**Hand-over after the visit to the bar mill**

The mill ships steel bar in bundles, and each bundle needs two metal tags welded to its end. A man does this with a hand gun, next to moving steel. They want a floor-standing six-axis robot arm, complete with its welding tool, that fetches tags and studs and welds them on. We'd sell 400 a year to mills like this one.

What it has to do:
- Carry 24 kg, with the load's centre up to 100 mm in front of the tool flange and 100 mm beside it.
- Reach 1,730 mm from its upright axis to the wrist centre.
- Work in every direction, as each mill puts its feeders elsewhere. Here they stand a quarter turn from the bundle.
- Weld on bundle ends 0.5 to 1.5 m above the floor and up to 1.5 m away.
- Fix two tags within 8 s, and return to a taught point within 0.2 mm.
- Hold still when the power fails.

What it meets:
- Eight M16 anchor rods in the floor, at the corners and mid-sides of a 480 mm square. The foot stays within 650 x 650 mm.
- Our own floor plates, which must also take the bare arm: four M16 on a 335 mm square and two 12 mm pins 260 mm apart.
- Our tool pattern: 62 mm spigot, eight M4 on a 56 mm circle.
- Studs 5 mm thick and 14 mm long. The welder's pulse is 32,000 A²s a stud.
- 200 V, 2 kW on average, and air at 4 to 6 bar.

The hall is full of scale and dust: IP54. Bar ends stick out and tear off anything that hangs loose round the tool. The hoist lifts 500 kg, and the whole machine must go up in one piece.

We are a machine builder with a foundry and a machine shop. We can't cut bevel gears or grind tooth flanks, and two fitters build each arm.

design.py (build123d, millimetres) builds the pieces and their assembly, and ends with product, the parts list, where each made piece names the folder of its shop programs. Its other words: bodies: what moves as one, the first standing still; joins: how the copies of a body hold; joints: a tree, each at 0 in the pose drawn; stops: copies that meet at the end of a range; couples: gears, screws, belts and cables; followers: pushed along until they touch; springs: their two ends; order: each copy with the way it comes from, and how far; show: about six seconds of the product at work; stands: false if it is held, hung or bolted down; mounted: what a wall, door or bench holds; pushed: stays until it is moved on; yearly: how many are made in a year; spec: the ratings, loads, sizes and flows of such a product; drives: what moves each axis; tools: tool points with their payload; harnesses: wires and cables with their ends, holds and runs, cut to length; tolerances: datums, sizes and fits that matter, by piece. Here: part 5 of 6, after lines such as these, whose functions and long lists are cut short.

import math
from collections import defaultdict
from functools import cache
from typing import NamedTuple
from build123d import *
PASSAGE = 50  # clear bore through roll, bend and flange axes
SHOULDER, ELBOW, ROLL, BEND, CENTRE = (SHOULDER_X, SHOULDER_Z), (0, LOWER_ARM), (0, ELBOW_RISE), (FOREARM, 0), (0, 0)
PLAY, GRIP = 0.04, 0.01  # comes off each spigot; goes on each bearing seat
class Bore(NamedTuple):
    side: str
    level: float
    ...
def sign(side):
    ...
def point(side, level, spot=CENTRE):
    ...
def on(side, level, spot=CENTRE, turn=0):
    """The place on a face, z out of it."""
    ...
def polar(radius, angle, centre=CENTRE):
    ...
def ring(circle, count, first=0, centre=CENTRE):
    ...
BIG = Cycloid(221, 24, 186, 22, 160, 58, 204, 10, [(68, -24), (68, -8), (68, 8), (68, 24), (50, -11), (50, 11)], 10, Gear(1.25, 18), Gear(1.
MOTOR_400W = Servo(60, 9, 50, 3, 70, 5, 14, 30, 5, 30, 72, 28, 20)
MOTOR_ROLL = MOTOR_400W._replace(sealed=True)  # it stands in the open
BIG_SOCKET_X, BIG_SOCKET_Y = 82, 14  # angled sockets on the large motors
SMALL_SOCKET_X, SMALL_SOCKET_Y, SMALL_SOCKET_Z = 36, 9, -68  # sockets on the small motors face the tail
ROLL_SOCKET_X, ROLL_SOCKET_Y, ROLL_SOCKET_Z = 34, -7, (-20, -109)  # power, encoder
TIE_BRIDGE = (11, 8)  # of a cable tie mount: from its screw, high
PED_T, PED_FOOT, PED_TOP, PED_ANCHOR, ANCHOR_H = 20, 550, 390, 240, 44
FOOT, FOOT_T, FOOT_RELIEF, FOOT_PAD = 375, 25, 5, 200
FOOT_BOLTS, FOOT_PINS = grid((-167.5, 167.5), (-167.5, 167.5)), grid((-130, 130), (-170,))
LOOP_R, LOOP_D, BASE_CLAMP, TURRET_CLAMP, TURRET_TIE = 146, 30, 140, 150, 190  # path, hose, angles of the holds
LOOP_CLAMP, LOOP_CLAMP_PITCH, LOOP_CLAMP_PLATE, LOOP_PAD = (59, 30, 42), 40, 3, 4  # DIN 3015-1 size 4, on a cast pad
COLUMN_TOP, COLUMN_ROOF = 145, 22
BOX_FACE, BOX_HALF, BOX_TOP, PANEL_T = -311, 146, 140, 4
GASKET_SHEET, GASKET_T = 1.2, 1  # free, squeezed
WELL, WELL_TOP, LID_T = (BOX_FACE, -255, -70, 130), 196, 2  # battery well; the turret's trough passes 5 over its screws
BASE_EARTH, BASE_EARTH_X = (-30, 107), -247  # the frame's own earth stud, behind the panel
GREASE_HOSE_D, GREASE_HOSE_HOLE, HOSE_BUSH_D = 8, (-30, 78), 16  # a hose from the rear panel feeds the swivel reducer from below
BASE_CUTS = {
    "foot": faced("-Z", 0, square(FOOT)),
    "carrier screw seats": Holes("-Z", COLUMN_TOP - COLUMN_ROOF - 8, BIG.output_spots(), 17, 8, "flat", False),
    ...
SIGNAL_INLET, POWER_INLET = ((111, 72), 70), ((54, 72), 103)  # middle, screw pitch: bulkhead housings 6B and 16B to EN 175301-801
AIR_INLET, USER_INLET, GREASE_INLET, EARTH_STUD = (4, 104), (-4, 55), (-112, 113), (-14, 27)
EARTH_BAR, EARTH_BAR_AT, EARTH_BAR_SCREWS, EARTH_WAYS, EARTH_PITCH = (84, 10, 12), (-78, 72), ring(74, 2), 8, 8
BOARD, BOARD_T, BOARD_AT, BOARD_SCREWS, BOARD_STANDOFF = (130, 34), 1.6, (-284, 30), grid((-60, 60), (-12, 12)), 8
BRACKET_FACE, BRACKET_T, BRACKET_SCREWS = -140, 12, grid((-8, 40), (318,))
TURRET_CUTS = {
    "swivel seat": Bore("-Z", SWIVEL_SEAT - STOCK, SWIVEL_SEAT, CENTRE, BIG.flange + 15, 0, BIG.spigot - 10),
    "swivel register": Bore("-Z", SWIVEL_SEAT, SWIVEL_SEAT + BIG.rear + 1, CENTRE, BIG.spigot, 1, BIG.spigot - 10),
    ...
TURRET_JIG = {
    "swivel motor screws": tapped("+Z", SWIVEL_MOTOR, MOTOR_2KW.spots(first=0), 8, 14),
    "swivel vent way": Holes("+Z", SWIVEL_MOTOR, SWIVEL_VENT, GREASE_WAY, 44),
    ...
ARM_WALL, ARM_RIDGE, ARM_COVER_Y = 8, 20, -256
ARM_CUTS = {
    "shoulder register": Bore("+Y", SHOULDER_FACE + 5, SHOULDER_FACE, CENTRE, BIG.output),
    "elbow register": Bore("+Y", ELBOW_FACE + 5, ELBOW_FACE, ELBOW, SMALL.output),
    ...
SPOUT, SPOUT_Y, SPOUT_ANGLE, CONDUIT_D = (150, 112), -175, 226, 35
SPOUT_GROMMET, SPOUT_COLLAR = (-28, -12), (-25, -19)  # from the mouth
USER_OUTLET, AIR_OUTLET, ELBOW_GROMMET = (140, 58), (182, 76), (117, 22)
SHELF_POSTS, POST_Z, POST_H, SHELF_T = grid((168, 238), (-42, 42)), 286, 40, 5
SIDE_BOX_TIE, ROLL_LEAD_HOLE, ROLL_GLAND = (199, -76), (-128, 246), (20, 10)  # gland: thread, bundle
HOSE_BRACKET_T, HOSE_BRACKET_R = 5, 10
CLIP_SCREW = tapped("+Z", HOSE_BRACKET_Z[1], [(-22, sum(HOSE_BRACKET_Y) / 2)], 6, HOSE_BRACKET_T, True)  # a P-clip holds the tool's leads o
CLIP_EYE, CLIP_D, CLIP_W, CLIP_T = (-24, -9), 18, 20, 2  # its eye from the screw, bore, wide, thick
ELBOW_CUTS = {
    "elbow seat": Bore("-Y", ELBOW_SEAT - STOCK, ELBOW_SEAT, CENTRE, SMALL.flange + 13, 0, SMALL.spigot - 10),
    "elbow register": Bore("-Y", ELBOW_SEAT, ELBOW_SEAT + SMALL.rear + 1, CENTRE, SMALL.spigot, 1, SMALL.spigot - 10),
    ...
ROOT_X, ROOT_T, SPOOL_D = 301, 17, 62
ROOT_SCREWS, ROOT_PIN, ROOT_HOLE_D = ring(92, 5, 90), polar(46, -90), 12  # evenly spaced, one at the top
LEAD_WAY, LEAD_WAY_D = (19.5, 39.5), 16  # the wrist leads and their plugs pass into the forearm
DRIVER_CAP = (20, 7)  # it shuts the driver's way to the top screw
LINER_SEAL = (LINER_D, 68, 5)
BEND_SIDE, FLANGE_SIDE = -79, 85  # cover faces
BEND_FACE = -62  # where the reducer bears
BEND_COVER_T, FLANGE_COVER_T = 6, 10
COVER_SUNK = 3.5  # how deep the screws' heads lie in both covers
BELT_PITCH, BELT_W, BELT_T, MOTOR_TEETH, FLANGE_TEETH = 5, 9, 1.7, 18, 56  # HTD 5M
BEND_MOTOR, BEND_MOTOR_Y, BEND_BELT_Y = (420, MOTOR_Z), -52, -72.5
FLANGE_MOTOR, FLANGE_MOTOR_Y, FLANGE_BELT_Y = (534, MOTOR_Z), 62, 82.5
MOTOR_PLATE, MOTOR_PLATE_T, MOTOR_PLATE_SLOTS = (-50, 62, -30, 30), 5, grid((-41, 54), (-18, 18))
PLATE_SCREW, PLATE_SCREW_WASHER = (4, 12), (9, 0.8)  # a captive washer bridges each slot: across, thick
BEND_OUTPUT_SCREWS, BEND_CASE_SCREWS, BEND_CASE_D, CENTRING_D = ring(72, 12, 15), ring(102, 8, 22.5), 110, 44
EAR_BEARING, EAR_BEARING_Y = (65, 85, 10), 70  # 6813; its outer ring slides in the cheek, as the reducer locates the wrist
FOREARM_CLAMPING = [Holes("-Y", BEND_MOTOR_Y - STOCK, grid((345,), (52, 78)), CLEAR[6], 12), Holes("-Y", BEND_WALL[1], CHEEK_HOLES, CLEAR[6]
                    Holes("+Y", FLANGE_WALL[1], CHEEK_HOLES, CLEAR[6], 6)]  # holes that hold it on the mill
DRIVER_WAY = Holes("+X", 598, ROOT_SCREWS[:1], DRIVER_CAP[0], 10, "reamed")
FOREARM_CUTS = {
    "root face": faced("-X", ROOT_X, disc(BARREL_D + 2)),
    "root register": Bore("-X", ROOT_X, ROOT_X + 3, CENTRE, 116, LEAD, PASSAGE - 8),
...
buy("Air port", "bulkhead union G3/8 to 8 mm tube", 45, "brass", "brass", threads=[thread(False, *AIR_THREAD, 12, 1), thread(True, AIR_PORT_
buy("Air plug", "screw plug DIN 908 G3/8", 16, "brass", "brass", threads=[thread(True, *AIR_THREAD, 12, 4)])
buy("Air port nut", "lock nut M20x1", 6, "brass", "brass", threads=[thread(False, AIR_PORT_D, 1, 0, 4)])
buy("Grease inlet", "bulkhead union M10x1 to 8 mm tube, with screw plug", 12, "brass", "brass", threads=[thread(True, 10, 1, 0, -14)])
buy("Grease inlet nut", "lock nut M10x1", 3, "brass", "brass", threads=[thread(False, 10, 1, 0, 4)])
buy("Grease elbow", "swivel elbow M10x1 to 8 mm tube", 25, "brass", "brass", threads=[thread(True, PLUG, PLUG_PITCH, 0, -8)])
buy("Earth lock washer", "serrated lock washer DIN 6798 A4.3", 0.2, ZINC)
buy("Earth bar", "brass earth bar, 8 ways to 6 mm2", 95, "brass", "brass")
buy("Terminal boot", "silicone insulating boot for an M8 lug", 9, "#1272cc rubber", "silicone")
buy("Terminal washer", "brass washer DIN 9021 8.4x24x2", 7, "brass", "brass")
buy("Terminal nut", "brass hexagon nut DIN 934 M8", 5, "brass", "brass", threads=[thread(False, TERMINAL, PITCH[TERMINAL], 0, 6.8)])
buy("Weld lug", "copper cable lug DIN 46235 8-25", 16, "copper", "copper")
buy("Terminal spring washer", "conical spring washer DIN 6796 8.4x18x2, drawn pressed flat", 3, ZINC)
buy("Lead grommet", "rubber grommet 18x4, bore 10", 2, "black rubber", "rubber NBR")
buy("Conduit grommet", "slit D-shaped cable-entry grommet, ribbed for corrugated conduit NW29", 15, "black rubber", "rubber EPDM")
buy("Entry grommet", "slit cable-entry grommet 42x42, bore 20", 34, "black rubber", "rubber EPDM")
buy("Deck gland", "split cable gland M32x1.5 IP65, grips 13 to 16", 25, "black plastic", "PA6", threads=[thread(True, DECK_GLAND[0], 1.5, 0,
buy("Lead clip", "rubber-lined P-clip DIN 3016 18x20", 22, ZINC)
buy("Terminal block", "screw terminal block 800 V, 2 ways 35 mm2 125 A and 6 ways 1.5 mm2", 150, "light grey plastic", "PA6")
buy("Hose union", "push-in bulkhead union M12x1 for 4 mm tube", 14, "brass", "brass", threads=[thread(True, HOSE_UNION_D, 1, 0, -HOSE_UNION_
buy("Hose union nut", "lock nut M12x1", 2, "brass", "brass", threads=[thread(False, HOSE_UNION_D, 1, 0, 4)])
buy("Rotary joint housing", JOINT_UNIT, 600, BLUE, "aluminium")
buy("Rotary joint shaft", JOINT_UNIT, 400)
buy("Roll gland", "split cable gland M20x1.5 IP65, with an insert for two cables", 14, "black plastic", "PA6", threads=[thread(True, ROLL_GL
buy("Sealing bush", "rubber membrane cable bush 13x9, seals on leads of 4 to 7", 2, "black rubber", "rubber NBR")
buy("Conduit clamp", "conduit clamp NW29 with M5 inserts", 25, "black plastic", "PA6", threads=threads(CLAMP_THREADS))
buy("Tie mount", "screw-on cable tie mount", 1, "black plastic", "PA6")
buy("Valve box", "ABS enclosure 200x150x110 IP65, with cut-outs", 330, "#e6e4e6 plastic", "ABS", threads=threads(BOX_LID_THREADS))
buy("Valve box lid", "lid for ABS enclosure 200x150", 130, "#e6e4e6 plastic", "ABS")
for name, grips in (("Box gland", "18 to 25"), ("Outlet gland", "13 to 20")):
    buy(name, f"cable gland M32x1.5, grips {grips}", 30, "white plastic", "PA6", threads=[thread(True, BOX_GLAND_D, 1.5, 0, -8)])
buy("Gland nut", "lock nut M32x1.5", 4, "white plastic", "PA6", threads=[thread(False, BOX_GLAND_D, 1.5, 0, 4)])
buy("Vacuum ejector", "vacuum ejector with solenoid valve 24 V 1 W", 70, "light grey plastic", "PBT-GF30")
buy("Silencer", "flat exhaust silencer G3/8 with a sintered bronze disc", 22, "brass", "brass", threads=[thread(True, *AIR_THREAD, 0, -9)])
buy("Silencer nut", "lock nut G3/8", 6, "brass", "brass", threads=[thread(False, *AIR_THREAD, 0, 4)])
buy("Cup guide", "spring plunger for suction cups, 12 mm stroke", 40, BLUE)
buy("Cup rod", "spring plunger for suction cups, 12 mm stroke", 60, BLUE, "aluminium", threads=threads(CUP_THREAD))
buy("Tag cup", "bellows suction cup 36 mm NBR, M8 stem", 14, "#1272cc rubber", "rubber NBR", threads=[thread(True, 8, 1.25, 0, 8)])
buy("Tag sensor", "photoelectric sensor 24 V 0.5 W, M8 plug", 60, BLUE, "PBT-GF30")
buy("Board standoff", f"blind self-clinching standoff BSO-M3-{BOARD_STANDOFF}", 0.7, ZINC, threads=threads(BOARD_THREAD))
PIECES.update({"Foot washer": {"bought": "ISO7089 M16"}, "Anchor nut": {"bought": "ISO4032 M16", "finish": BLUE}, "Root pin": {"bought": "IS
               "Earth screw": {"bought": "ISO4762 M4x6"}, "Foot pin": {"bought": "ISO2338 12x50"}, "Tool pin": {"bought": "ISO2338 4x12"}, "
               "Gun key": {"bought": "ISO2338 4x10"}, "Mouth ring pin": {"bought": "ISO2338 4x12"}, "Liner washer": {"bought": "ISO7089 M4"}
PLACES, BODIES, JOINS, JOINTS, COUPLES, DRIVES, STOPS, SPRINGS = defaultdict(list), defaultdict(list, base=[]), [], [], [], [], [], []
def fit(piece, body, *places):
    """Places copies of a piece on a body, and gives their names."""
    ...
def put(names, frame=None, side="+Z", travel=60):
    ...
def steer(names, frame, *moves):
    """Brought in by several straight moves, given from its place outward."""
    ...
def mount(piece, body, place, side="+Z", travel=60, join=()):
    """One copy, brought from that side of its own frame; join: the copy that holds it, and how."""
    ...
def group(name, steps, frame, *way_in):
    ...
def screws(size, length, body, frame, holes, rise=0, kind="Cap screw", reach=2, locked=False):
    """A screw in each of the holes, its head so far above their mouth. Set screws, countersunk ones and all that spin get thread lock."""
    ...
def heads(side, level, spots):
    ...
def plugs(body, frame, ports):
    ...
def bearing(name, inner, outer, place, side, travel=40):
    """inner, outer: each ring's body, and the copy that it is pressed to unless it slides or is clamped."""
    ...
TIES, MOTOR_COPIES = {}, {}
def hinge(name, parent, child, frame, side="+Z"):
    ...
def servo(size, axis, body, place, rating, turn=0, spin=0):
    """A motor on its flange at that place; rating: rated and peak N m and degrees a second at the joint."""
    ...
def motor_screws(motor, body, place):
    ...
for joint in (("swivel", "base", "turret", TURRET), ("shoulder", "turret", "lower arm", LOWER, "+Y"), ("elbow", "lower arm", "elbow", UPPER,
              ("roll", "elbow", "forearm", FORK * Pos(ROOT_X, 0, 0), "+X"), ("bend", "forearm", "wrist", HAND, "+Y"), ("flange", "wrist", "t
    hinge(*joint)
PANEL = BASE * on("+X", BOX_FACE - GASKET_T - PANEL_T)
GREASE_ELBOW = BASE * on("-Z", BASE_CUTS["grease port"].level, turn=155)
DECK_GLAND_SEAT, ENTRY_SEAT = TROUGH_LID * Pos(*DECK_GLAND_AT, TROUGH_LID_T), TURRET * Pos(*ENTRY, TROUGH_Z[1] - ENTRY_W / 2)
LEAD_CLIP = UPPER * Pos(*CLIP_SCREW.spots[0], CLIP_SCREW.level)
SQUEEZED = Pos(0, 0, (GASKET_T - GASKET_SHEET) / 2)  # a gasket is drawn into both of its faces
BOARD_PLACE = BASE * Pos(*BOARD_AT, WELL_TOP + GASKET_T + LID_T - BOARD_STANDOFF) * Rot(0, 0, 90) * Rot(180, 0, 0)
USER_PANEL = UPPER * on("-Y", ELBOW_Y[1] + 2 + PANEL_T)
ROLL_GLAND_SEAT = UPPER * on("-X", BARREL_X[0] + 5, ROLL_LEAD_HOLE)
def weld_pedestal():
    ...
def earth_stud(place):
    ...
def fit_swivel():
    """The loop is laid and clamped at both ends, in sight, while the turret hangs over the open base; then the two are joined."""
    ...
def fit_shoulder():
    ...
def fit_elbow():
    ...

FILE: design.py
def build_wrist():
    axis, spindle, unit = HAND * on("+X", 0), SPINDLE * on("+X", 0), HAND * on("-Y", 0)
    shaft, sleeve = HAND * on("+X", 0, (PINION_Y, 0)), HAND * on("+X", 0, SLEEVE_AT)
    seats = (("flange pinion", "Flange pinion shaft-1"), ("wrist", "Eccentric sleeve-1"))
    hinge("flange pinion", "wrist", "flange pinion", shaft * Pos(0, 0, PINION_BEARING_X[1]))
    pinion = [put(fit("Flange pinion shaft", "flange pinion", shaft)), bearing("Needle bearing", *seats, shaft * Pos(0, 0, PINION_BEARING_X[1]), "-Z", 55),
              mount("Bearing spacer", "wrist", shaft, "-Z"), bearing("Pinion bearing", *seats, shaft * Pos(0, 0, PINION_BEARING_X[0]), "-Z"),
              mount("Eccentric sleeve", "wrist", sleeve, "-Z"), mount("Sleeve shim", "wrist", sleeve * Pos(0, 0, SLEEVE_X[1]))]  # the shim sets the bevel wheel's depth
    flange = [put(fit("Tool flange", "tool", spindle)), *dowels(spindle, FLANGE_CUTS["tool pin"], "Tool flange-1"),  # pressed while the bare flange stands on the anvil
              mount("Flange gear", "tool", spindle, "-Z", 30, ("Tool flange-1", "press")),
              bearing("Flange bearing", ("tool", "Tool flange-1"), ("wrist", None), axis * Pos(0, 0, CROSS_ROLLER_X), "+Z"),
              mount("Flange nut", "tool", spindle)]
    lock = WRIST_CUTS["sleeve screw"]
    reducer = fit("Bend reducer case", "wrist", unit) + fit("Bend circular spline", "forearm", FORK * on("-Y", 0, BEND)) + fit("Bend wave generator", "bend input", FORK * on("-Y", 0, BEND))
    COUPLES.append({"follows": "flange pinion", "drive": "flange", "ratio": -FLANGE_GEAR.teeth / FLANGE_PINION.teeth, "between": ["Flange pinion shaft-1", "Flange gear-1"]})
    return [put(fit("Wrist body", "wrist", HAND)), mount("Mouth ring pin", "wrist", HAND * on("-Y", -MOUTH_PIN_R, (MOUTH_PIN_X, 0)), travel=45, join=("Wrist body-1", "press")),
            mount("Mouth ring", "wrist", axis, join=("Wrist body-1", "press")),
            mount("Passage seal", "wrist", axis * Pos(0, 0, REAR_SEAL_X + LINER_SEAL[2]) * Rot(180, 0, 0), "-Z", 50, ("Wrist body-1", "press")),
            *group("flange pinion", pinion, axis, "-Z", 130), *group("flange", flange, axis, "+Z", 50),
            mount("Cap shim", "wrist", axis * Pos(0, 0, CROSS_ROLLER_END)), mount("Wrist cap", "wrist", axis), screws(5, 12, "wrist", axis, CAP_CUTS["screws"], locked=True),
            mount("Flange seal", "wrist", axis * Pos(0, 0, 89), travel=20, join=("Wrist cap-1", "press")),
            screws(6, 16, "wrist", HAND, heads("+Z", SLEEVE_D / 2 - SLEEVE_THROW + 16 - PLAY, lock.spots), 0, "Set screw", 10),
            steer(fit("Wrist bevel wheel", "flange pinion", shaft), HAND, (-18, 0, 0), (0, 50, 0)),
            mount("Wheel pin", "flange pinion", shaft * on("+X", -GEAR_PIN[1] / 2, (0, GEAR_PIN_X)), travel=40, join=("Flange pinion shaft-1", "press")),
            mount("Sealing cap", "wrist", HAND * on("-X", WRIST_CUTS["sleeve bore"].level, SLEEVE_AT), travel=20, join=("Wrist body-1", "press")),
            plugs("wrist", HAND, WRIST_CUTS["grease inlet"]), plugs("wrist", HAND, WRIST_CUTS["grease outlet"]),
            put(reducer, unit), screws(4, 25, "wrist", unit, heads("+Z", 55, BEND_CASE_SCREWS))]


BELT_MOTORS = {"bend": FORK * on("-Y", BEND_MOTOR_Y, BEND_MOTOR, 180), "flange": FORK * on("+Y", FLANGE_MOTOR_Y, FLANGE_MOTOR, 180)}


def belt_drive(axis, rating, belt_y):
    """The belt is hung on the motor's pulley. The plate's screws stay slack until it lies on both wheels and is tensioned."""
    place, belt = BELT_MOTORS[axis], f"{axis.title()} belt"
    bench = [servo("Wrist", axis, "forearm", place, rating), mount("Motor plate", "forearm", place), motor_screws(MOTOR_400W, "forearm", place),
             mount("Motor pulley", f"{axis} rotor", place), screws(4, 6, f"{axis} rotor", place, PULLEY_SCREW, 0, "Set screw")]
    COUPLES.append({"follows": f"{axis} rotor", "drive": f"{axis} input", "between": [*bench[3]["put"], f"{axis.title()} pulley-1"], "belt": f"{belt}-1"})
    clamps = fit("Motor plate screw", "forearm", *[place * Pos(*spot, MOTOR_PLATE_T + PLATE_SCREW_WASHER[1]) for spot in MOTOR_PLATE_SLOTS])
    return [*group(f"{axis} motor", bench, place, "+Z", 160), put(clamps, place, travel=PLATE_SCREW[1] + 2),
            put(fit(belt, "forearm", FORK * on("-Y", belt_y)), place, travel=30)]


def fit_forearm():
    near, far = FORK * on("-Y", 0, BEND), FORK * on("+Y", 0, BEND)
    ear = HAND * on("+Y", 0)
    shaft = ear * Rot(0, 0, 180 / WRIST_BEVELS[0].teeth)
    hinge("bend input", "forearm", "bend input", near * Pos(0, 0, -BEND_FACE))
    # This pinion runs in the wrist and its belt comes from the forearm: to keep the flange at rest, its motor follows the bend at 56:18.
    hinge("flange input", "wrist", "flange input", far * Pos(0, 0, INPUT_BEARING_Y))
    pinion = [put(fit("Wrist bevel pinion", "flange input", shaft * Pos(0, 0, PINION_Y))),
              bearing("Input bearing", ("flange input", "Wrist bevel pinion-1"), ("wrist", "Trunnion-1"), far * Pos(0, 0, INPUT_BEARING_Y), "+Z")]
    trunnion = [*pinion, mount("Trunnion", "wrist", ear), bearing("Ear bearing", ("wrist", "Trunnion-1"), ("forearm", None), far * Pos(0, 0, EAR_BEARING_Y), "+Z")]
    pulley = [put(fit("Flange pulley", "flange input", shaft)), mount("Flange pulley rim", "flange input", shaft, "-Z", 20, ("Flange pulley-1", "press"))]
    COUPLES.append({"follows": "bend input", "drive": "bend", "ratio": 80, "between": ["Bend wave generator-1", "Bend reducer case-1"], "unit": True})
    COUPLES.append({"follows": "flange input", "drive": "flange pinion", "ratio": -WRIST_BEVELS[1].teeth / WRIST_BEVELS[0].teeth, "between": ["Wrist bevel pinion-1", "Wrist bevel wheel-1"]})
    return [mount("Root pin", "forearm", FORK * on("+X", ROOT_X - 8, ROOT_PIN), travel=25, join=("Roll shaft-1", "press")), mount("Forearm", "forearm", FORK, "+X"),
            put(fit("Root washer", "forearm", *[FORK * on("+X", ROOT_X + ROOT_T, spot) for spot in ROOT_SCREWS]), FORK, "+X", 30),
            screws(10, 35, "forearm", FORK, heads("+X", ROOT_X + ROOT_T + 1.6, ROOT_SCREWS)),
            mount("Driver cap", "forearm", FORK * on("+X", DRIVER_WAY.level - DRIVER_CAP[1], ROOT_SCREWS[0]), travel=20, join=("Forearm-1", "press")),
            *[mount("Blanking plug", "forearm", FORK * on(holes.side, holes.level, spot), travel=20, join=("Forearm-1", "press")) for holes in FOREARM_CLAMPING[1:] for spot in holes.spots],
            *group("wrist", build_wrist(), HAND, "+X", 140), mount("Centring ring", "forearm", near * Pos(0, 0, -BEND_FACE), join=("Forearm-1", "press")),
            screws(4, 12, "forearm", FORK, FOREARM_CUTS["reducer screws"], locked=True),
            mount("Trunnion shim", "wrist", ear * Pos(0, 0, FLANGE_EAR_Y)), *group("trunnion", trunnion, far, "+Z", 50), screws(4, 20, "wrist", ear, TRUNNION_CUTS["screws"], locked=True),
            # No belt passes over a flange: the bend pulley's cap follows its belt, and the flange pulley is laid into its belt and goes on with it.
            mount("Bend pulley", "bend input", near), *belt_drive("bend", (63, 137, 410), BEND_BELT_Y),
            mount("Bend pulley cap", "bend input", near), screws(3, 30, "bend input", near, BEND_CAP_HOLES, 0, "Countersunk screw"),
            *belt_drive("flange", (40, 75, 620), FLANGE_BELT_Y + BELT_W),
            *group("flange pulley", pulley, far, "+Z", 30), screws(3, 10, "flange input", shaft, FLANGE_PULLEY_CUTS["screws"], 0, "Countersunk screw"),
            *[mount("Pulley pin", "flange input", shaft * Pos(*spot, FLANGE_PULLEY_END - PULLEY_PIN[1]), travel=15, join=("Wrist bevel pinion-1", "press")) for spot in PULLEY_PINS]]


def bulkhead(piece, body, panel, spot):
    place = panel * on("-Z", 0, spot)
    steps = [mount(piece, body, place), mount(f"{piece} nut", body, panel * on("+Z", PANEL_T, spot), travel=20)]
    return steps + [mount("Air plug", body, place, travel=15)] if piece == "Air port" else steps


def close_covers():
    panel = [put(fit("Connector panel", "base", PANEL)),
             *[mount(piece, "base", PANEL * on("-Z", 0, spot)) for piece, spot in (("Encoder inlet", SIGNAL_INLET[0]), ("Power inlet", POWER_INLET[0]), ("User socket", USER_INLET))],
             screws(4, 8, "base", PANEL, PANEL_CUTS["inlet screws"], 4), screws(3, 8, "base", PANEL, PANEL_CUTS["socket screws"], 3),
             *bulkhead("Air port", "base", PANEL, AIR_INLET), *bulkhead("Grease inlet", "base", PANEL, GREASE_INLET),
             *[mount(f"{size} plate gasket", "base", PANEL * Pos(0, 0, -GASKET_T) * SQUEEZED, "-Z") for size in ("Small", "Large")],
             *[mount(f"{size} blanking plate", "base", PANEL * Pos(0, 0, -GASKET_T - LID_T), "-Z") for size in ("Small", "Large")], screws(4, 8, "base", PANEL, PANEL_CUTS["blank screws"], GASKET_T + LID_T),
             *earth_stud(PANEL * Pos(*EARTH_STUD, PANEL_T)), mount("Earth bar", "base", PANEL * Pos(*EARTH_BAR_AT, PANEL_T), travel=20),
             screws(4, 16, "base", PANEL, PANEL_CUTS["earth bar screws"], EARTH_BAR[2], locked=True)]
    lid = [put(fit("Battery lid", "base", BASE * Pos(0, 0, WELL_TOP + GASKET_T))),
           *[mount("Board standoff", "base", BASE * on("-Z", WELL_TOP + GASKET_T + LID_T, spot), "-Z", 15, ("Battery lid-1", "press")) for spot in STANDOFFS],  # clinched
           mount("Battery board", "base", BOARD_PLACE), screws(3, 6, "base", BOARD_PLACE, heads("+Z", BOARD_T, BOARD_SCREWS))]
    user = [put(fit("User plate", "elbow", USER_PANEL)), mount("User socket", "elbow", USER_PANEL * on("-Z", 0, USER_OUTLET)),
            screws(3, 8, "elbow", USER_PANEL, USER_PLATE_CUTS["socket screws"], 3), *bulkhead("Air port", "elbow", USER_PANEL, AIR_OUTLET),
            mount("Lead grommet", "elbow", USER_PANEL * on("-Z", 0, ELBOW_GROMMET), travel=15)]
    steps = [mount("Panel gasket", "base", PANEL * Pos(0, 0, PANEL_T) * SQUEEZED, "-Z"), *group("panel", panel, PANEL, "-Z", 60), screws(5, 12, "base", BASE, BASE_CUTS["panel screws"], GASKET_T + PANEL_T),
             mount("Lid gasket", "base", BASE * Pos(0, 0, WELL_TOP) * SQUEEZED), *group("battery lid", lid, BASE, "+Z", 60), screws(5, 12, "base", BASE, BASE_CUTS["well lid screws"], GASKET_T + LID_T),
             *group("user plate", user, UPPER, (0, 16, 0), (30, 0, 0), (0, 110, 0)), screws(4, 10, "elbow", UPPER, ELBOW_CUTS["user plate screws"], PANEL_T)]
    for piece, body, frame, holes, thick, length, clamps in (("Trough cover", "turret", TURRET, TURRET_CUTS["side cover screws"], LID_T, 14, [TROUGH_CLAMP]),
                                                             ("Lower arm cover", "lower arm", LOWER, ARM_CUTS["cover screws"], PANEL_T, 12, ARM_CLAMPS)):
        cover = frame * on("-Y", holes.level)
        bench = [put(fit(piece, body, cover))]
        for spot, heading in clamps:
            bench += [mount("Conduit clamp", body, cover * Pos(*spot) * Rot(0, 0, heading - 90) * Rot(0, 180, 0)), screws(5, 12, body, cover, heads("+Z", thick, clamp_screws(spot, heading)))]
        steps += [*group(piece.lower(), bench, cover, "+Z", 60), screws(holes.d, length, body, frame, holes, thick)]
    steps += [mount("Conduit grommet", "elbow", UPPER * SPOUT_MOUTH, "-X", 25), mount("Elbow cover", "elbow", UPPER, "-Y"), screws(4, 12, "elbow", UPPER, SIDE_COVER_CUTS["screws"])]
    for axis, side, thick, gasket, cover in (("bend", "+Z", BEND_COVER_T, BEND_SIDE, BEND_SIDE - GASKET_T),
                                             ("flange", "-Z", FLANGE_COVER_T, FLANGE_SIDE + GASKET_T, FLANGE_SIDE + GASKET_T)):
        steps += [mount("Cover gasket", "forearm", FORK * on("-Y", gasket) * SQUEEZED, side), mount(f"{axis.title()} belt cover", "forearm", FORK * on("-Y", cover), side),
                  screws(4, thick + 4, "forearm", FORK, FOREARM_CUTS[f"{axis} cover screws"], GASKET_T + thick - COVER_SUNK)]
    return steps + [mount("Transport bracket", "turret", TURRET * on("+X", BRACKET_FACE - BRACKET_T, (BRACKET_BEND_Y, 0)), "-Z"),
                    screws(12, 30, "turret", TURRET, TURRET_JIG["bracket screws"], BRACKET_T)]


def fit_valve_box():
    shelf, floor, box = UPPER * Pos(0, 0, SHELF_Z), UPPER * Pos(0, 0, VALVE_BOX_Z + BOX_WALL), [put(fit("Valve box", "elbow", UPPER))]
    for piece, place in (("Box gland", UPPER * on("-Y", VALVE_BOX[2], BOX_GLAND)), ("Outlet gland", UPPER * on("-Z", VALVE_BOX_Z, BOX_OUTLET))):
        box += [mount(piece, "elbow", place), mount("Gland nut", "elbow", place * Pos(0, 0, -BOX_WALL - 4), "-Z", 15)]
    for spot in HOSE_UNIONS:
        box += [mount("Hose union", "elbow", UPPER * on("-Z", VALVE_BOX_Z, spot)), mount("Hose union nut", "elbow", floor * Pos(*spot), travel=15)]
    box += [mount("Silencer", "elbow", UPPER * on("-Z", VALVE_BOX_Z, SILENCER_AT)), mount("Silencer nut", "elbow", floor * Pos(*SILENCER_AT), travel=15)]
    return [mount("Hose bracket", "elbow", UPPER), screws(4, 12, "elbow", UPPER, ELBOW_CUTS["hose bracket screws"], HOSE_BRACKET_T, locked=True),
            mount("Lead clip", "elbow", LEAD_CLIP, travel=30), screws(6, 10, "elbow", UPPER, CLIP_SCREW, CLIP_T),
            put(fit("Shelf post", "elbow", *[UPPER * Pos(*spot, POST_Z) for spot in SHELF_POSTS]), UPPER), mount("Shelf", "elbow", shelf),
            screws(8, 55, "elbow", UPPER, ELBOW_CUTS["shelf screws"], POST_H + SHELF_T),
            *group("valve box", box, UPPER, "+Z", 40),
            screws(4, 8, "elbow", shelf, SHELF_CUTS["box screws"], BOX_WALL),
            mount("Terminal block", "elbow", floor * Pos(*TERMINAL_BLOCK_AT), travel=100), screws(4, 12, "elbow", shelf, SHELF_CUTS["terminal screws"], BOX_WALL + 4),
            put(fit("Vacuum ejector", "elbow", *[floor * Pos(*spot) for spot in EJECTORS]), UPPER, travel=100), screws(3, 30, "elbow", shelf, SHELF_CUTS["ejector screws"], BOX_WALL + 22)]


SENSOR = on("-Y", HOLDER[3], SENSOR_AT, SENSOR_AIM)
LUG = Pos(0, 0, TERMINAL_Z[2]) * Rot(0, 0, 215)


def head_frame(k):
    return TOOL * Rot(0, 0, 180 * (k - 1)) * Pos(HEAD_AT[0], HEAD_Y, HEAD_AT[1]) * Rot(0, -SPLAY, 0)


def dowels(frame, holes, seat):
    """A round pin locates the joint; a diamond pin, with its lands across the line between them, keeps it from turning."""
    turn = 90 * math.isclose(holes.spots[0][0], holes.spots[-1][0], abs_tol=0.01)
    return [mount(pin, "tool", frame * on(holes.side, holes.level, spot, turn) * Pos(0, 0, -holes.depth), travel=20, join=(seat, "press"))
            for pin, spot in zip(("Tool pin", "Diamond pin"), holes.spots)]


def build_head(k):
    head, cheek, gun, cup = head_frame(k), TOOL * Rot(0, 0, 180 * (k - 1)) * on("-Y", HEAD_CHEEK_Y + HEAD_CHEEK_T), f"gun {k}", f"cup {k}"
    sensor, key = head * SENSOR, PLUNGER_CUTS["key"]
    plunger = [put(fit("Gun plunger", gun, head)), mount("Gun key", gun, head * on(key.side, key.level - key.depth, key.spots[0]), travel=15, join=(f"Gun plunger-{k}", "press"))]
    steps = [put(fit("Gun holder", "tool", head)), mount("Gun barrel", "tool", head, "-Z"), screws(5, 10, "tool", head, HOLDER_CUTS["gun screw"], 0, "Set screw"),
             mount("Gun spring", "tool", head * Pos(0, 0, GUN_SPRING_Z[0]), "-Z"), *group(f"plunger {k}", plunger, head, "-Z", 140),
             *[mount(f"Terminal {piece}", gun, head * Pos(0, 0, z), travel=30) for piece, z in zip(("washer", "nut"), TERMINAL_Z)], mount("Weld lug", gun, head * LUG, travel=30),
             *[mount(f"Terminal {piece}", gun, head * Pos(0, 0, z), travel=30) for piece, z in zip(("spring washer", "nut"), TERMINAL_Z[3:])],
             mount("Stud stop pin", gun, head * Pos(0, 0, STUD_CHUCK.start + STUD_SEAT), "-Z", 40, (f"Gun plunger-{k}", "press")),
             mount("Stud chuck", gun, head, "-Z"), screws(4, 6, gun, head, PLUNGER_CUTS["chuck screw"], -1.02, "Set screw"),
             put(fit("Cup guide", "tool", head * Pos(CUP_X, 0, 0)) + fit("Cup rod", cup, head * Pos(CUP_X, 0, 0)), head, "-Z"),
             screws(5, 6, "tool", head, HOLDER_CUTS["cup screw"], -6.02, "Set screw"), mount("Tag cup", cup, head * Pos(CUP_X, 0, -104), "-Z"),
             *dowels(head, HOLDER_CUTS["cheek pins"], f"Gun holder-{k}"), mount("Head cheek", "tool", cheek, "-Z"), screws(6, 20, "tool", head, HOLDER_CUTS["cheek screws"], HEAD_CHEEK_T),
             *dowels(cheek, HEAD_CHEEK_CUTS["plate pins"], f"Head cheek-{k}"), mount("Tag sensor", "tool", sensor), screws(4, 25, "tool", sensor, heads("+Z", 17, ring(SENSOR_PITCH, 2)))]
    JOINTS.append({"name": gun, "type": "slide", "on": "tool", "moves": gun, "at": at(head, 0, 0, 0), "axis": way(head, "+Z"), "range": [0, GUN_STROKE]})
    JOINTS.append({"name": cup, "type": "slide", "on": "tool", "moves": cup, "at": at(head, CUP_X, 0, 0), "axis": way(head, "+Z"), "range": [0, CUP_STROKE], "holds_by": [f"Cup guide-{k}", f"Cup rod-{k}"]})
    STOPS.extend([{"joint": gun, "at": 0, "between": [f"Terminal washer-{k}", f"Gun barrel-{k}"]}, {"joint": gun, "at": GUN_STROKE, "between": [f"Gun plunger-{k}", f"Gun barrel-{k}"]}])
    STOPS.extend({"joint": cup, "at": end, "between": [f"Cup rod-{k}", f"Cup guide-{k}"]} for end in (0, CUP_STROKE))
    SPRINGS.append({"copy": f"Gun spring-{k}", "from": [gun, at(head, 0, 0, GUN_SPRING_Z[0])], "to": ["tool", at(head, 0, 0, GUN_SPRING_Z[1])]})
    return steps


def fit_tool():
    spindle, top = SPINDLE * on("+X", 0), TOOL_PLATE_Z + TOOL_PLATE_T
    under = TOOL * Pos(0, 0, TOOL_PLATE_Z)
    bench = [put(fit("Tool plate", "tool", under)), *[step for k in (1, 2) for step in group(f"head {k}", build_head(k), TOOL, "-Z", 30)],
             screws(6, 20, "tool", TOOL, heads("+Z", top, CHEEK_SPOTS))]
    return [mount("Tool adapter", "tool", spindle), *dowels(spindle, ADAPTER_CUTS["plate pins"], "Tool adapter-1"),
            screws(4, 16, "tool", spindle, ADAPTER_CUTS["flange screws"], locked=True), *group("tool", bench, TOOL, "-Z", 40), screws(6, 20, "tool", spindle, ADAPTER_CUTS["plate screws"], TOOL_PLATE_T),
            put(fit("Rotary joint housing", "tool", spindle) + fit("Rotary joint shaft", "wrist", HAND * on("+X", 0)), spindle, travel=130), screws(5, 12, "tool", under, JOINT_SCREWS, JOINT_EAR_T, locked=True),
            *[mount("Terminal boot", f"gun {k}", head_frame(k) * LUG, travel=24, join=(f"Terminal nut-{2 * k}", "press")) for k in (1, 2)],
            mount("Valve box lid", "elbow", UPPER), screws(4, 20, "elbow", UPPER, BOX_LID_THREADS, VALVE_LID_H - 6)]


ORDER = [*weld_pedestal(), *fit_swivel(), *fit_shoulder(), *fit_elbow(), *fit_forearm(), *close_covers(), *fit_valve_box(), *fit_tool()]

PIECES["Cap screw M16x45"]["finish"] = "blackened steel"
for size in ("M4x10", "M4x14", "M5x14", "M8x25", "M10x30"):  # those that show are painted with the arm; hidden ones of these sizes are listed alike
    PIECES[f"Cap screw {size}"]["finish"] = BLUE


def registers(cuts, first, second, between):
    """Locating bores are H7. The first one's seat and skin are datums A and B, and the second is C.
    between: the position of the next axis, which the controller's calibration takes up."""
    def skin(bore):
        return list(point(bore.side, (bore.level + bore.floor) / 2, polar(bore.d / 2, 90, bore.at)))

    seat, datums = cuts[first[0]], [cuts[first[1]], cuts[second]]
    bores = [cut for cut in cuts.values() if isinstance(cut, Bore) and cut.lead and cut.d != PASSAGE]
    positions = {datums[0]: {}, datums[1]: {"position": between}}
    return {"general": "ISO 2768-mK", "datums": [list(point(seat.side, seat.floor, polar(seat.d / 2 - 10, 180, seat.at))), *map(skin, datums)],
            "features": [{"at": skin(bore), "size": "H7", "ra": 1.6, **positions.get(bore, {"position": 0.07})} for bore in bores]}


TOLERANCES = {
    "Base": {"general": "ISO 2768-mK", "datums": [[FOOT_BOLTS[0][0] + 14, FOOT_BOLTS[0][1], 0], *[[*spot, FOOT_T / 2] for spot in FOOT_PINS]],
             "features": [{"at": [-BIG.output / 2, 0, COLUMN_TOP + 2], "size": "H7", "position": 0.2, "ra": 1.6}, {"at": [*FOOT_PINS[1], FOOT_T / 2], "size": "H7", "position": 0.1}]},
    "Pedestal top": {"general": "ISO 2768-mK", "datums": [[FOOT_BOLTS[0][0] + 14, FOOT_BOLTS[0][1], PED_T], *[[*spot, PED_T / 2] for spot in FOOT_PINS]],
                     "features": [{"at": [*FOOT_PINS[1], PED_T / 2], "size": "H7", "position": 0.3}]},
    "Turret": registers(TURRET_CUTS, ("swivel seat", "swivel register"), "shoulder register", 0.2),
    "Lower arm": registers(ARM_CUTS, ("shoulder register", "shoulder register"), "elbow register", 0.3),
    "Elbow housing": registers(ELBOW_CUTS, ("elbow seat", "elbow register"), "roll register", 0.1),
    "Forearm": registers(FOREARM_CUTS, ("root register", "root register"), "centring bore", 0.2),
    "Wrist body": registers(WRIST_CUTS | {"sleeve seat": Bore("-X", PINION_BEARING_X[1], SLEEVE_X[1], SLEEVE_AT, SLEEVE_D)}, ("reducer seat", "reducer seat"), "cap register", 0.07),
}

# ================================================================ wiring
# The controller stands in a cabinet of its own. Its two-channel stop circuit opens the drives' contactors and drops the 24 V, which sets all brakes.
# Its breaker, the amplifiers' overload trips and fuses in the 24 V and 5 V rails protect these wires.
#   200 V three-phase, a servo amplifier for each motor, by the power inlet: swivel and shoulder 16 A (45 peak), elbow 7 A (18), wrist motors 2.5 A (9)
#   24 V, a brake output for each motor, by the power inlet: 0.8 A on the three large motors, 0.3 A on the wrist's
#   5 V 0.15 A and a twisted serial pair for each encoder, by the encoder inlet; 3.6 V 30 uA for each from the battery board
#   each encoder's screen, unbroken from its motor to the encoder inlet's screen frame, which is earthed on the panel
#   earth, from the power inlet's leading PE contact to a bar, and from there to each motor's PE contact and to the base's own stud
#   17 user cores and one air line from the rear panel to the elbow, capped
# The stud welder and the cell's I/O feed the outer bundle: weld pulses to the two insulated guns (the return is clamped to the work),
# air at 5 bar and two 24 V outputs for the ejectors, 24 V and two inputs for the tag sensors.
MOTOR_LEADS = {"swivel": ("4 mm2 PTFE", 16, 0.8), "shoulder": ("4 mm2 PTFE", 16, 0.8), "elbow": ("1 mm2 PTFE", 7, 0.8), **dict.fromkeys(("roll", "bend", "flange"), ("AWG22", 2.5, 0.3))}
M23_CONTACTS = ("1", "2", "6", "4", "5", "PE")  # U, V, W, brake, return and earth on a 5 + PE power insert
SCREEN = ("SCREEN", "clear", 0)  # a screen's drain wire, in its sleeve
INLINE_PLUGS = {"roll": (("Micro-Fit 2x3", (216, -126, 246)), ("Micro-Fit 2x4", (216, -142, 246))),  # power, signals; in the elbow's frame
                "wrist": (("Micro-Fit 2x6", (216, -134, 216)), ("Micro-Fit 2x7", (216, -174, 230)))}


def along(frame, *spots):
    return [at(frame, *spot) for spot in spots]


def end(copy, by, frame, spot, out, **more):
    return {"on": copy, "by": by, "at": at(frame, *spot), "out": way(frame, out), **more}


def hold(frame, spot, heading, **by):
    return {**by, "at": at(frame, *spot), "along": way(frame, heading)}


def covered(cover, *via):
    return {"via": list(via), "cover": cover}


def tied(name, bundle):
    copy, place = TIES[name]
    return hold(place, (TIE_BRIDGE[0], 0, TIE_BRIDGE[1] + bundle / 2), "+Y", tie=copy)


def motor_ends(axis, after, **more):
    (stator, _, encoder), motor, place = MOTOR_COPIES[axis]
    if motor is MOTOR_400W:
        sockets = [end(stator, by, place, (SMALL_SOCKET_X, y, SMALL_SOCKET_Z), "-Z", row=way(place, "+Y")) for by, y in (("Micro-Fit 2x3", SMALL_SOCKET_Y), ("Micro-Fit 2x4", -SMALL_SOCKET_Y))]
    elif motor is MOTOR_ROLL:
        sockets = [end(copy, by, place, (ROLL_SOCKET_X, ROLL_SOCKET_Y, z), "+X", exit=way(UPPER, heading))
                   for copy, by, z, heading in zip((stator, encoder), ("M12 power 6", "M12 8"), ROLL_SOCKET_Z, ((0.55, -1, 0), (0.45, 1, 0)))]
    else:
        side = -1 if axis == "elbow" else 1
        sockets = [end(copy, by, place, (x, side * BIG_SOCKET_Y, z), (0, side, 0)) for copy, by, x, z in (
            (stator, "M23 6", BIG_SOCKET_X, 20 - motor.body), (encoder, "M12 8", 56, -motor.body - motor.brake - motor.encoder / 2))]
    return {f"{axis} {part}": {**socket, "after": after, "keyed": "by a label with the axis", **more} for part, socket in zip(("motor", "encoder"), sockets)}


def motor_cores(axis):
    """Net, colour and amps of its six wires."""
    number, (_, amps, brake) = list(MOTOR_LEADS).index(axis) + 1, MOTOR_LEADS[axis]
    return [(net if net == "PE" else f"{net}{number}", colour, load) for net, colour, load in (
        ("U", "red", amps), ("V", "white", amps), ("W", "black", amps), ("BRAKE", "yellow", brake), ("RETURN", "blue", brake), ("PE", "green-yellow", 0))]


def encoder_cores(axis):
    number = list(MOTOR_LEADS).index(axis) + 1
    return [(f"5V_{number}", "red", 0.15), (f"0V_{number}", "black", 0.15), (f"DATA_P{number}", "blue", 0.02), (f"DATA_N{number}", "white", 0.02),
            (f"BAT{number}", "orange", 0.001), ("GND", "grey", 0.001)]


def pins(name, count, before=0):
    return [f"{name}.{before + k + 1}" for k in range(count)]


def motor_wires(axis, source, sink):
    """source, sink: the contacts of its six wires."""
    return [[net, start, stop, f"{'AWG24' if net.startswith(('BRAKE', 'RETURN')) else MOTOR_LEADS[axis][0]} flex {colour}", load]
            for (net, colour, load), start, stop in zip(motor_cores(axis), source, sink)]


def battery_wires(axis, source, sink):
    """source, sink: an end, and how many of its pins come before these, or at the sink before the encoder's six."""
    return [[net, f"{source[0]}.{source[1] + pin}", f"{sink[0]}.{sink[1] + 4 + pin}", f"AWG26 flex {colour}", load] for pin, (net, colour, load) in enumerate(encoder_cores(axis)[4:], 1)]


def cable(kind, d, cores, source, sink):
    """source, sink: an end, how many of its pins come before these, and the contact of the last core, which is the earth or the screen."""
    contacts = [[str(before + pin) for pin in range(1, len(cores))] + [str(last)] for _, before, last in (source, sink)]
    return {"kind": kind, "d": d, "from": source[0], "to": sink[0], "cores": [[net, start, stop, colour, load] for (net, colour, load), start, stop in zip(cores, *contacts)]}


def encoder_cable(axis, source, sink):
    return cable("2x2x0.14 screened robot cable", 4, [*encoder_cores(axis)[:4], SCREEN], source, sink)


def inline_plugs(name, out, mate):
    """One half of the two plug pairs, under the elbow's cover, at which this harness parts from the body's."""
    return {f"{name} {part}": {"by": by, "body": "elbow", "at": at(UPPER, *spot), "out": way(UPPER, out), "row": way(UPPER, "+Z"), "mates": f"{mate}.{name} {part}", "after": "@elbow"}
            for part, (by, spot) in zip(("power", "signals"), INLINE_PLUGS[name])}


def body_harness():
    """Clamped in the open base and under the turret before these are joined; the rest hangs coiled until the arm is on."""
    ends = {"power": end("Connector panel-1", "heavy-duty 40", PANEL, (*POWER_INLET[0], 14), "+Z", drawn="Power inlet-1", amps=16),
            "signals": end("Connector panel-1", "heavy-duty 34", PANEL, (*SIGNAL_INLET[0], 14), "+Z", drawn="Encoder inlet-1", amps=10),
            "user in": end("Connector panel-1", "M23 17", PANEL, (*USER_INLET, 12), "+Z", drawn="User socket-1"),
            "user out": end("User plate-1", "M23 17", USER_PANEL, (*USER_OUTLET, 12), "+Z", drawn="User socket-2", fitted_in_place=True),
            "air in": end("Air port-1", "fitting", PANEL, (*AIR_INLET, 14), "+Z"), "air out": end("Air port-2", "fitting", USER_PANEL, (*AIR_OUTLET, 14), "+Z"),
            "earth": end("Earth screw-2", "ring M4", PANEL, (*EARTH_STUD, PANEL_T + 0.5), (1, 0.2, 0), row=way(PANEL, "+Z")),
            "earth bar": end("Earth bar-1", "ferrule", PANEL, (*EARTH_BAR_AT, PANEL_T + EARTH_BAR[2]), "+Z", row=way(PANEL, "+X"), pitch=EARTH_PITCH),
            "frame": end("Earth screw-1", "ring M4", BASE, (BASE_EARTH_X - 0.5, *BASE_EARTH), "-Z", row=way(BASE, "-X")),
            "battery": {"board": "Battery board-1", "ref": "J1", "fitted_in_place": True},
            **motor_ends("swivel", "@trough lid", fitted_in_place=True), **motor_ends("shoulder", "@trough lid", fitted_in_place=True),
            **motor_ends("elbow", "@user plate", fitted_in_place=True),
            **inline_plugs("roll", "+X", "Roll"), **inline_plugs("wrist", "+X", "Wrist")}
    wires = [["PE", start, stop, f"{MOTOR_LEADS['shoulder'][0]} flex green-yellow"] for start, stop in (("power.PE", "earth bar.7"), ("earth bar.8", "frame.1"))]
    wires.append(["SCREEN>PE", "signals.PE", "earth.1", "AWG14 flex green-yellow"])
    cables = [{"kind": "17x0.14 robot cable", "from": "user in", "to": "user out", "cores": [[f"USER{k}", str(k), str(k), "white", 0.5] for k in range(1, 18)]},
              {"kind": "PU hose 8x5", "d": 8, "from": "air in", "to": "air out"}]
    parted = {"roll": ("roll power", "roll signals", 0, 7), "bend": ("wrist power", "wrist signals", 0, 13), "flange": ("wrist power", "wrist signals", 6, 14)}
    for k, axis in enumerate(MOTOR_LEADS):
        motor, encoder, first, screen = parted.get(axis, (f"{axis} motor", f"{axis} encoder", 0, "shell"))
        contacts = pins(motor, 6, first) if axis in parted else [f"{motor}.{pin}" for pin in M23_CONTACTS]
        wires += motor_wires(axis, [*pins("power", 5, 5 * k), f"earth bar.{k + 1}"], contacts) + battery_wires(axis, ("battery", 2 * k), (encoder, first))
        cables.append(encoder_cable(axis, ("signals", 4 * k, f"frame{k + 1}"), (encoder, first, screen)))
    holds = {name: tied(name, bundle) for name, bundle in (("loop", 24), ("trough end", 14), ("deck", 16))}
    holds["deck"]["after"] = "@trough lid"
    holds |= {name: hold(PLACES["Loop clamp"][k], (0, 0, LOOP_CLAMP[2] / 2), "+Y", by=f"Loop clamp-{k + 1}") for k, name in enumerate(("base", "turret"))}
    holds |= {"trough": hold(ENTRY_SEAT, (0, 0, 0), "+X", by="Entry grommet-1"), "deck gland": hold(DECK_GLAND_SEAT, (0, 0, 12), "+Z", by="Deck gland-1"),
              "well": hold(PLACES["Sealing bush"][0], (0, 0, 2), "+Z", by="Sealing bush-1")}
    holds |= {f"clamp {k + 1}": hold(place, (0, 0, CLAMP_RISE), "+Y", by=f"Conduit clamp-{k + 1}") for k, place in enumerate(PLACES["Conduit clamp"])}
    holds |= {"rear box": hold(BASE, (-205, 40, 62), "+X"), "spout": hold(UPPER * SPOUT_MOUTH, (0, 0, sum(SPOUT_GROMMET) / 2), "+Z", by="Conduit grommet-1"),
              "fork": hold(UPPER, (204, -170, 166), (1, 0.3, 0.8)), "strut": hold(UPPER, (207, -42, 112), (-1, 0.3, -1.2)), "elbow fork": hold(UPPER, (122, 82, -10), (0, 0.4, -1))}
    swivel_loop = [(*polar(LOOP_R, a), z) for a, z in ((110, 48), (80, 47), (50, 47), (20, 47), (0, 67), (-9, 117), (0, 166), (20, 186), (50, 186), (80, 186), (115, 186))]
    runs = [*[[name, length, "rear box"] for name, length in (("power", 100), ("signals", 135), ("user in", 115), ("air in", 120), ("earth", 135), ("earth bar", 165), ("frame", 105))],
            # The battery lead lies in a loop in the well: the lid lifts 200 and turns over with the cells still plugged in. Glue-lined shrink tube seals it in the bush.
            covered("shrink", "battery", 245, *along(BASE, (-296, 35, 155), (-298, -10, 146), (-296, -36, 144), (-284, -46, 144), (-271, -36, 144), (-270, -10, 148), (-276, 32, 162)), "well", 115, "rear box"),
            covered("braid", "rear box", 120, "base"), covered(f"sleeve {LOOP_D - 1}", "base", 870, *along(BASE, *swivel_loop), "turret"), covered("braid", "turret", 103, "loop"),
            covered("braid", "loop", 265, *along(TURRET, (-112, -100, 205), (-84, -140, 234), (-62, -190, 256)), "trough"),
            # glue-lined shrink tube seals the bundle in the grommet and in the conduit's end
            covered("sleeve", "trough", 120, at(TURRET, 30, -225, 247), "clamp 1"),
            covered("braid", "loop", 240, *along(TURRET, (-126, -80, 200), (-124, -88, 228), (-158, -60, 250)), "trough end"),
            covered("sleeve", "trough end", 190, *along(TURRET, (-170, 72, 243), (-120, 102, 245)), "deck gland", 240, *along(TURRET, (-80, 106, 344), (-56, 112, 326)), "deck"),
            covered("sleeve", "deck", 160, at(TURRET, 35, 135, 340), "swivel motor"), covered("sleeve", "deck", 210, at(TURRET, 40, 115, 370), "swivel encoder"),
            covered("sleeve", "deck", 180, at(TURRET, 55, 100, 350), "shoulder motor"), covered("sleeve", "deck", 220, at(TURRET, 70, 140, 360), "shoulder encoder"),
            covered(f"sleeve {CONDUIT_D - 1}", "clamp 1", 508, *along(LOWER, (-103, -234, -80), (-37, -234, -33), (0, -234, 17), (18, -234, 76), (12, -234, 149)), "clamp 2", 101, "clamp 3",
                    608, *along(LOWER, (-35, -235, 490), (-52, -228, 568), (-52, -215, 637), (-27, -200, 696), (23, -188, 740), (94, -178, 768)), "spout"),
            ["spout", 60, "fork"], covered("ties", "fork", 205, *along(UPPER, (245, -132, 182), (250, -85, 160), (228, -52, 134)), "strut"),
            ["strut", 86, "air out"], ["strut", 135, at(UPPER, 155, -25, 68), "user out"],
            covered("sleeve", "strut", 250, *along(UPPER, (150, -40, 55), (120, -10, 26), *[(ELBOW_GROMMET[0], y, ELBOW_GROMMET[1]) for y in (25, 50)]), "elbow fork"),
            covered("sleeve", "elbow fork", 160, *along(UPPER, (124, 85, -85), (103, 76, -108)), "elbow motor"),
            covered("sleeve", "elbow fork", 170, *along(UPPER, (115, 110, -70), (85, 124, -92)), "elbow encoder"),
            *[covered("tape", "fork", length, at(UPPER, 256, y, z), name) for name, length, y, z in (
                ("roll power", 140, -148, 212), ("roll signals", 135, -160, 212), ("wrist power", 115, -142, 200), ("wrist signals", 130, -176, 206))]]
    return {"name": "Body", "after": "Loop liner-1", "ends": ends, "holds": holds, "runs": runs, "wires": wires, "cables": cables}


def roll_harness():
    """Two jacketed cables with moulded plugs, as this motor stands in the open."""
    ends = {**inline_plugs("roll", "-X", "Body"), **motor_ends("roll", "Roll gland-1")}
    runs = [[name, length, "gland"] for name, length in (("roll power", 71), ("roll signals", 73))] + [["gland", length, name] for name, length in (("roll motor", 73), ("roll encoder", 77))]
    cables = [cable("6x0.34 robot cable 600 V", 6, motor_cores("roll"), ("roll power", 0, 6), ("roll motor", 0, "PE")),
              cable("3x2x0.14 screened robot cable", 5, [*encoder_cores("roll"), SCREEN], ("roll signals", 0, 7), ("roll encoder", 0, "shell"))]
    return {"name": "Roll", "after": "@roll motor", "ends": ends, "holds": {"gland": hold(ROLL_GLAND_SEAT, (0, 0, 8), "+Z", by="Roll gland-1")}, "runs": runs, "cables": cables}


def wrist_harness():
    """It goes in by the open side box once the roll shaft's screws are tight: it is tied to the shaft there, and wound on by turning this before the motor is fitted."""
    ends = {**inline_plugs("wrist", "-X", "Body"), **motor_ends("bend", "@bend motor"), **motor_ends("flange", "@flange motor")}
    holds = {"side box": tied("side box", 10), "spool": tied("spool", 10),
             "crown": hold(FORK, (348, 26, 52), (0.4, 1, 0.3)), "far crown": hold(FORK, (459, 10, 66), "-Y")}
    coil = [(SIDE_BOX_TIE[0] + TIE_BRIDGE[0] + 2 * k, *polar(49, 90 - 45 * k)) for k in range(22)]  # three loose turns
    runs = [covered("tape", "wrist power", 95, at(UPPER, 184, -112, 228), "side box"), covered("tape", "wrist signals", 150, *along(UPPER, (178, -150, 212), (182, -104, 220)), "side box"),
            covered("braid", "side box", 895, *along(BARREL, *coil), "spool", 160, *along(FORK, (266, -10, 44), (284, *LEAD_WAY), (318, *LEAD_WAY)), "crown"),
            *[["crown", length, at(FORK, 366, 56, z), f"bend {part}"] for part, z, length in (("motor", 54, 85), ("encoder", 70, 100))],
            covered("braid", "crown", 215, *along(FORK, (366, 66, 62), (420, 80, 62), (460, 62, 62)), "far crown"),
            *[["far crown", length, at(FORK, 480, -36, z), f"flange {part}"] for part, z, length in (("motor", 72, 90), ("encoder", 56, 95))]]
    wires, cables = [], []
    for axis, first, screen in (("bend", 0, 13), ("flange", 6, 14)):
        wires += motor_wires(axis, pins("wrist power", 6, first), pins(f"{axis} motor", 6)) + battery_wires(axis, ("wrist signals", first + 4), (f"{axis} encoder", 0))
        cables.append(encoder_cable(axis, ("wrist signals", first, screen), (f"{axis} encoder", 0, 7)))
    return {"name": "Wrist", "after": "Bore liner-1", "ends": ends, "holds": holds, "runs": runs, "wires": wires, "cables": cables}


def grease_hose():
    ends = {"inlet": end("Grease inlet-1", "fitting", PANEL, (*GREASE_INLET, 14), "+Z"), "reducer": end("Grease elbow-1", "fitting", GREASE_ELBOW, (20, 0, 16), "+X")}
    return {"name": "Grease", "after": "Grease elbow-1", "ends": ends, "runs": [["inlet", 350, *along(BASE, (-230, -105, 78), (-165, -60, 72), *[(x, *GREASE_HOSE_HOLE) for x in (-110, -75)]), "reducer"]],
            "cables": [{"kind": "PA hose 8x5", "d": GREASE_HOSE_D, "from": "inlet", "to": "reducer"}]}


BOX_FLOOR, LABELLED = UPPER * Pos(0, 0, VALVE_BOX_Z + BOX_WALL), "by a label with the head's number"
WELD_AMPS = 70  # r.m.s., at 32,000 A2s a stud and one stud a gun in 6.6 s


def terminal_ends(side):
    block = BOX_FLOOR * Pos(*TERMINAL_BLOCK_AT)
    return {name: end("Terminal block-1", "ferrule", block, (x, sign(side) * TERMINAL_BLOCK[1] / 2, TERMINAL_ENTRY), side, row=way(block, "+X"), pitch=pitch)
            for name, (x, pitch) in (("weld", WELD_WAYS), ("sensors", SENSOR_WAYS))}


def sensor_cable(k, source, sink):
    """source, sink: an end, and its pins for 24 V, signal and 0 V."""
    cores = (("+24V", "brown"), (f"TAG{k}", "black"), ("0V", "blue"))
    return {"kind": "3x0.14 robot cable", "from": source[0], "to": sink[0], "cores": [[net, str(start), str(stop), colour, 0.02] for (net, colour), start, stop in zip(cores, source[1], sink[1])]}


def vacuum_hose(source, sink):
    return {"kind": "blue PU hose 4x2.5", "d": 4, "from": source, "to": sink}


def supply_harness():
    """It starts at the welder, which stands on the skid. Its slack hangs to the floor, and pays out as the arm swivels."""
    ends = {"welder": {"by": "open", "at": [-900, -420, 490], "out": [0.2, 0, -1]}, **terminal_ends("-Y")}
    holds = {"arm": hold(LOWER * on("-Y", ARM_COVER_Y, *SUPPLY_TIE), (0, 0, PANEL_T + SUPPLY_D / 2), "+X", tie="Lower arm cover-1"),
             "gland": hold(UPPER, (BOX_GLAND[0], VALVE_BOX[2] - 14, BOX_GLAND[1]), "+Y", by="Box gland-1")}
    runs = [covered("spiral", "welder", 2270, *along(FLOOR, (-820, -415, 170), (-580, -405, 20), (-320, -385, 240), (-160, -350, 700), (-40, -300, 1200)), "arm",
                    905, *along(FLOOR, (-40, -278, 1622), (-170, -275, 1839), (-290, -272, 2040)), "gland"), ["gland", 83, "weld"], ["gland", 90, "sensors"]]
    wires, cables = [], []
    for k, spot in enumerate(EJECTORS, 1):
        ejector = BOX_FLOOR * Pos(*spot)
        ends |= {f"air {k}": end(f"Vacuum ejector-{k}", "fitting", ejector, (0, -35, 11), "-Y"), f"vacuum {k}": end(f"Vacuum ejector-{k}", "fitting", ejector, (0, 29, 22), "+Z"),
                 f"valve {k}": end(f"Vacuum ejector-{k}", "JST XH 2", ejector, (0, -14, 40), "-Y", row=way(ejector, "+X"), fitted_in_place=True, keyed=LABELLED),
                 f"union {k}": end(f"Hose union-{k}", "fitting", PLACES["Hose union"][k - 1], (0, 0, -HOSE_UNION_L), "-Z")}
        runs += [["gland", 120 + 17 * k, f"air {k}"], ["gland", 125 + 17 * k, f"valve {k}"], [f"vacuum {k}", 155 + 15 * k, at(BOX_FLOOR, 8, HOSE_UNIONS[k - 1][1], 72), f"union {k}"]]
        wires.append([f"WELD{k}", f"welder.{6 * k - 5}", f"weld.{k}", "25 mm2 flex black", WELD_AMPS])
        cables += [{"kind": "black PU hose 8x5", "d": 8, "from": "welder", "to": f"air {k}"}, vacuum_hose(f"vacuum {k}", f"union {k}"),
                   {"kind": "2x0.25 robot cable", "from": "welder", "to": f"valve {k}", "cores": [[f"VALVE{k}", str(6 * k - 4), "1", "brown", 0.05], ["0V", str(6 * k - 3), "2", "blue", 0.05]]},
                   sensor_cable(k, ("welder", range(6 * k - 2, 6 * k + 1)), ("sensors", range(3 * k - 2, 3 * k + 1)))]
    return {"name": "Supply", "after": "@tool", "ends": ends, "holds": holds, "runs": runs, "wires": wires, "cables": cables}


def process_harness():
    """The rotary joint's flying leads, of torsion cable for 360 degrees a metre, loose in a sleeve. Roll and bend at their ends twist them by 260 degrees a metre."""
    ends = {**terminal_ends("+Y"), "joint": end("Rotary joint shaft-1", "lead", HAND, (JOINT_DOG_X[0] - 4, 0, 0), "-X")}
    holds = {"outlet": hold(UPPER, (*BOX_OUTLET, VALVE_BOX_Z - 10), "-Z", by="Outlet gland-1"), "clip": hold(LEAD_CLIP, (0, *CLIP_EYE), "+X", by="Lead clip-1")}
    runs = [["weld", 86, "outlet"], ["sensors", 80, "outlet"], covered("ties", "outlet", 230, *along(UPPER, (-20, 10, 274), (-72, 0, 262), (-78, -3, 218)), "clip"),
            covered("blue sleeve", "clip", 960, *along(FORK, (60, 0, 0), (300, 0, 0), (450, 0, -35), (600, 0, -35), (730, 0, 10)), at(HAND, 30, 0, 0), "joint")]
    wires, cables = [], []
    for k, (x, y) in enumerate(HOSE_UNIONS, 1):
        ends[f"union {k}"] = end(f"Hose union-{k}", "fitting", PLACES["Hose union"][k - 1], (0, 0, HOSE_UNION_L), "+Z")
        runs.append([f"union {k}", 365 + 40 * k, *along(UPPER, (x + 10, y - 30, 250), (x + 20 * k, y - 32, 165), (-55, y - 26, 135 - 10 * k), (-100, y - 16, 150), (-85, -8, 195)), "clip"])
        wires.append([f"WELD{k}", f"weld.{k}", f"joint.{k}", "25 mm2 flex torsion black", WELD_AMPS])
        cables += [vacuum_hose(f"union {k}", "joint"), sensor_cable(k, ("sensors", range(3 * k - 2, 3 * k + 1)), ("joint", range(3 * k, 3 * k + 3)))]
    return {"name": "Process", "after": "Rotary joint shaft-1", "ends": ends, "holds": holds, "runs": runs, "wires": wires, "cables": cables}


def tool_harness():
    """From the rotary joint's housing to the two heads."""
    ends, runs, wires, cables = {}, [], [], []
    for k in (1, 2):
        head, side, r = head_frame(k), TOOL * Rot(0, 0, 180 * (k - 1)), JOINT_D / 2
        ends |= {f"ring {k}": end("Rotary joint housing-1", "lead", side, (-r, 0, -66), "-X"), f"rings {k}": end("Rotary joint housing-1", "lead", side, (-r, 0, -92), "-X"),
                 f"port {k}": end("Rotary joint housing-1", "fitting", side, (r, 0, -42), "+X"),
                 f"gun {k}": end(f"Gun plunger-{k}", "ring M8", head * LUG, (LUG_LENGTH, 0, LUG_BARREL / 2 - 0.5), "+X", drawn=f"Weld lug-{k}", fitted_in_place=True),
                 f"cup {k}": end(f"Cup rod-{k}", "fitting", head, (CUP_X + 7.5, 0, 25), "+X"),
                 f"sensor {k}": end(f"Tag sensor-{k}", "M8 4", head * SENSOR, (0, 19, 10), "+Y", keyed=LABELLED)}
        runs += [[f"ring {k}", 240, *along(side, (-85, -40, -70), (-85, -115, -80)), f"gun {k}"], [f"port {k}", 160, *along(side, (95, -35, -48), (105, -70, -50)), f"cup {k}"],
                 [f"rings {k}", 140, at(side, -85, -45, -95), f"sensor {k}"]]
        wires.append([f"WELD{k}", f"ring {k}.1", f"gun {k}.1", "25 mm2 flex black", WELD_AMPS])
        cables += [vacuum_hose(f"port {k}", f"cup {k}"), sensor_cable(k, (f"rings {k}", (1, 2, 3)), (f"sensor {k}", (1, 4, 3)))]  # pins to IEC 60947-5-2
    return {"name": "Tool", "after": "Rotary joint housing-1", "ends": ends, "runs": runs, "wires": wires, "cables": cables}


HARNESSES = [grease_hose(), body_harness(), wrist_harness(), roll_harness(), supply_harness(), process_harness(), tool_harness()]

def copies(name, piece):
    return [place * piece for place in PLACES[name]]
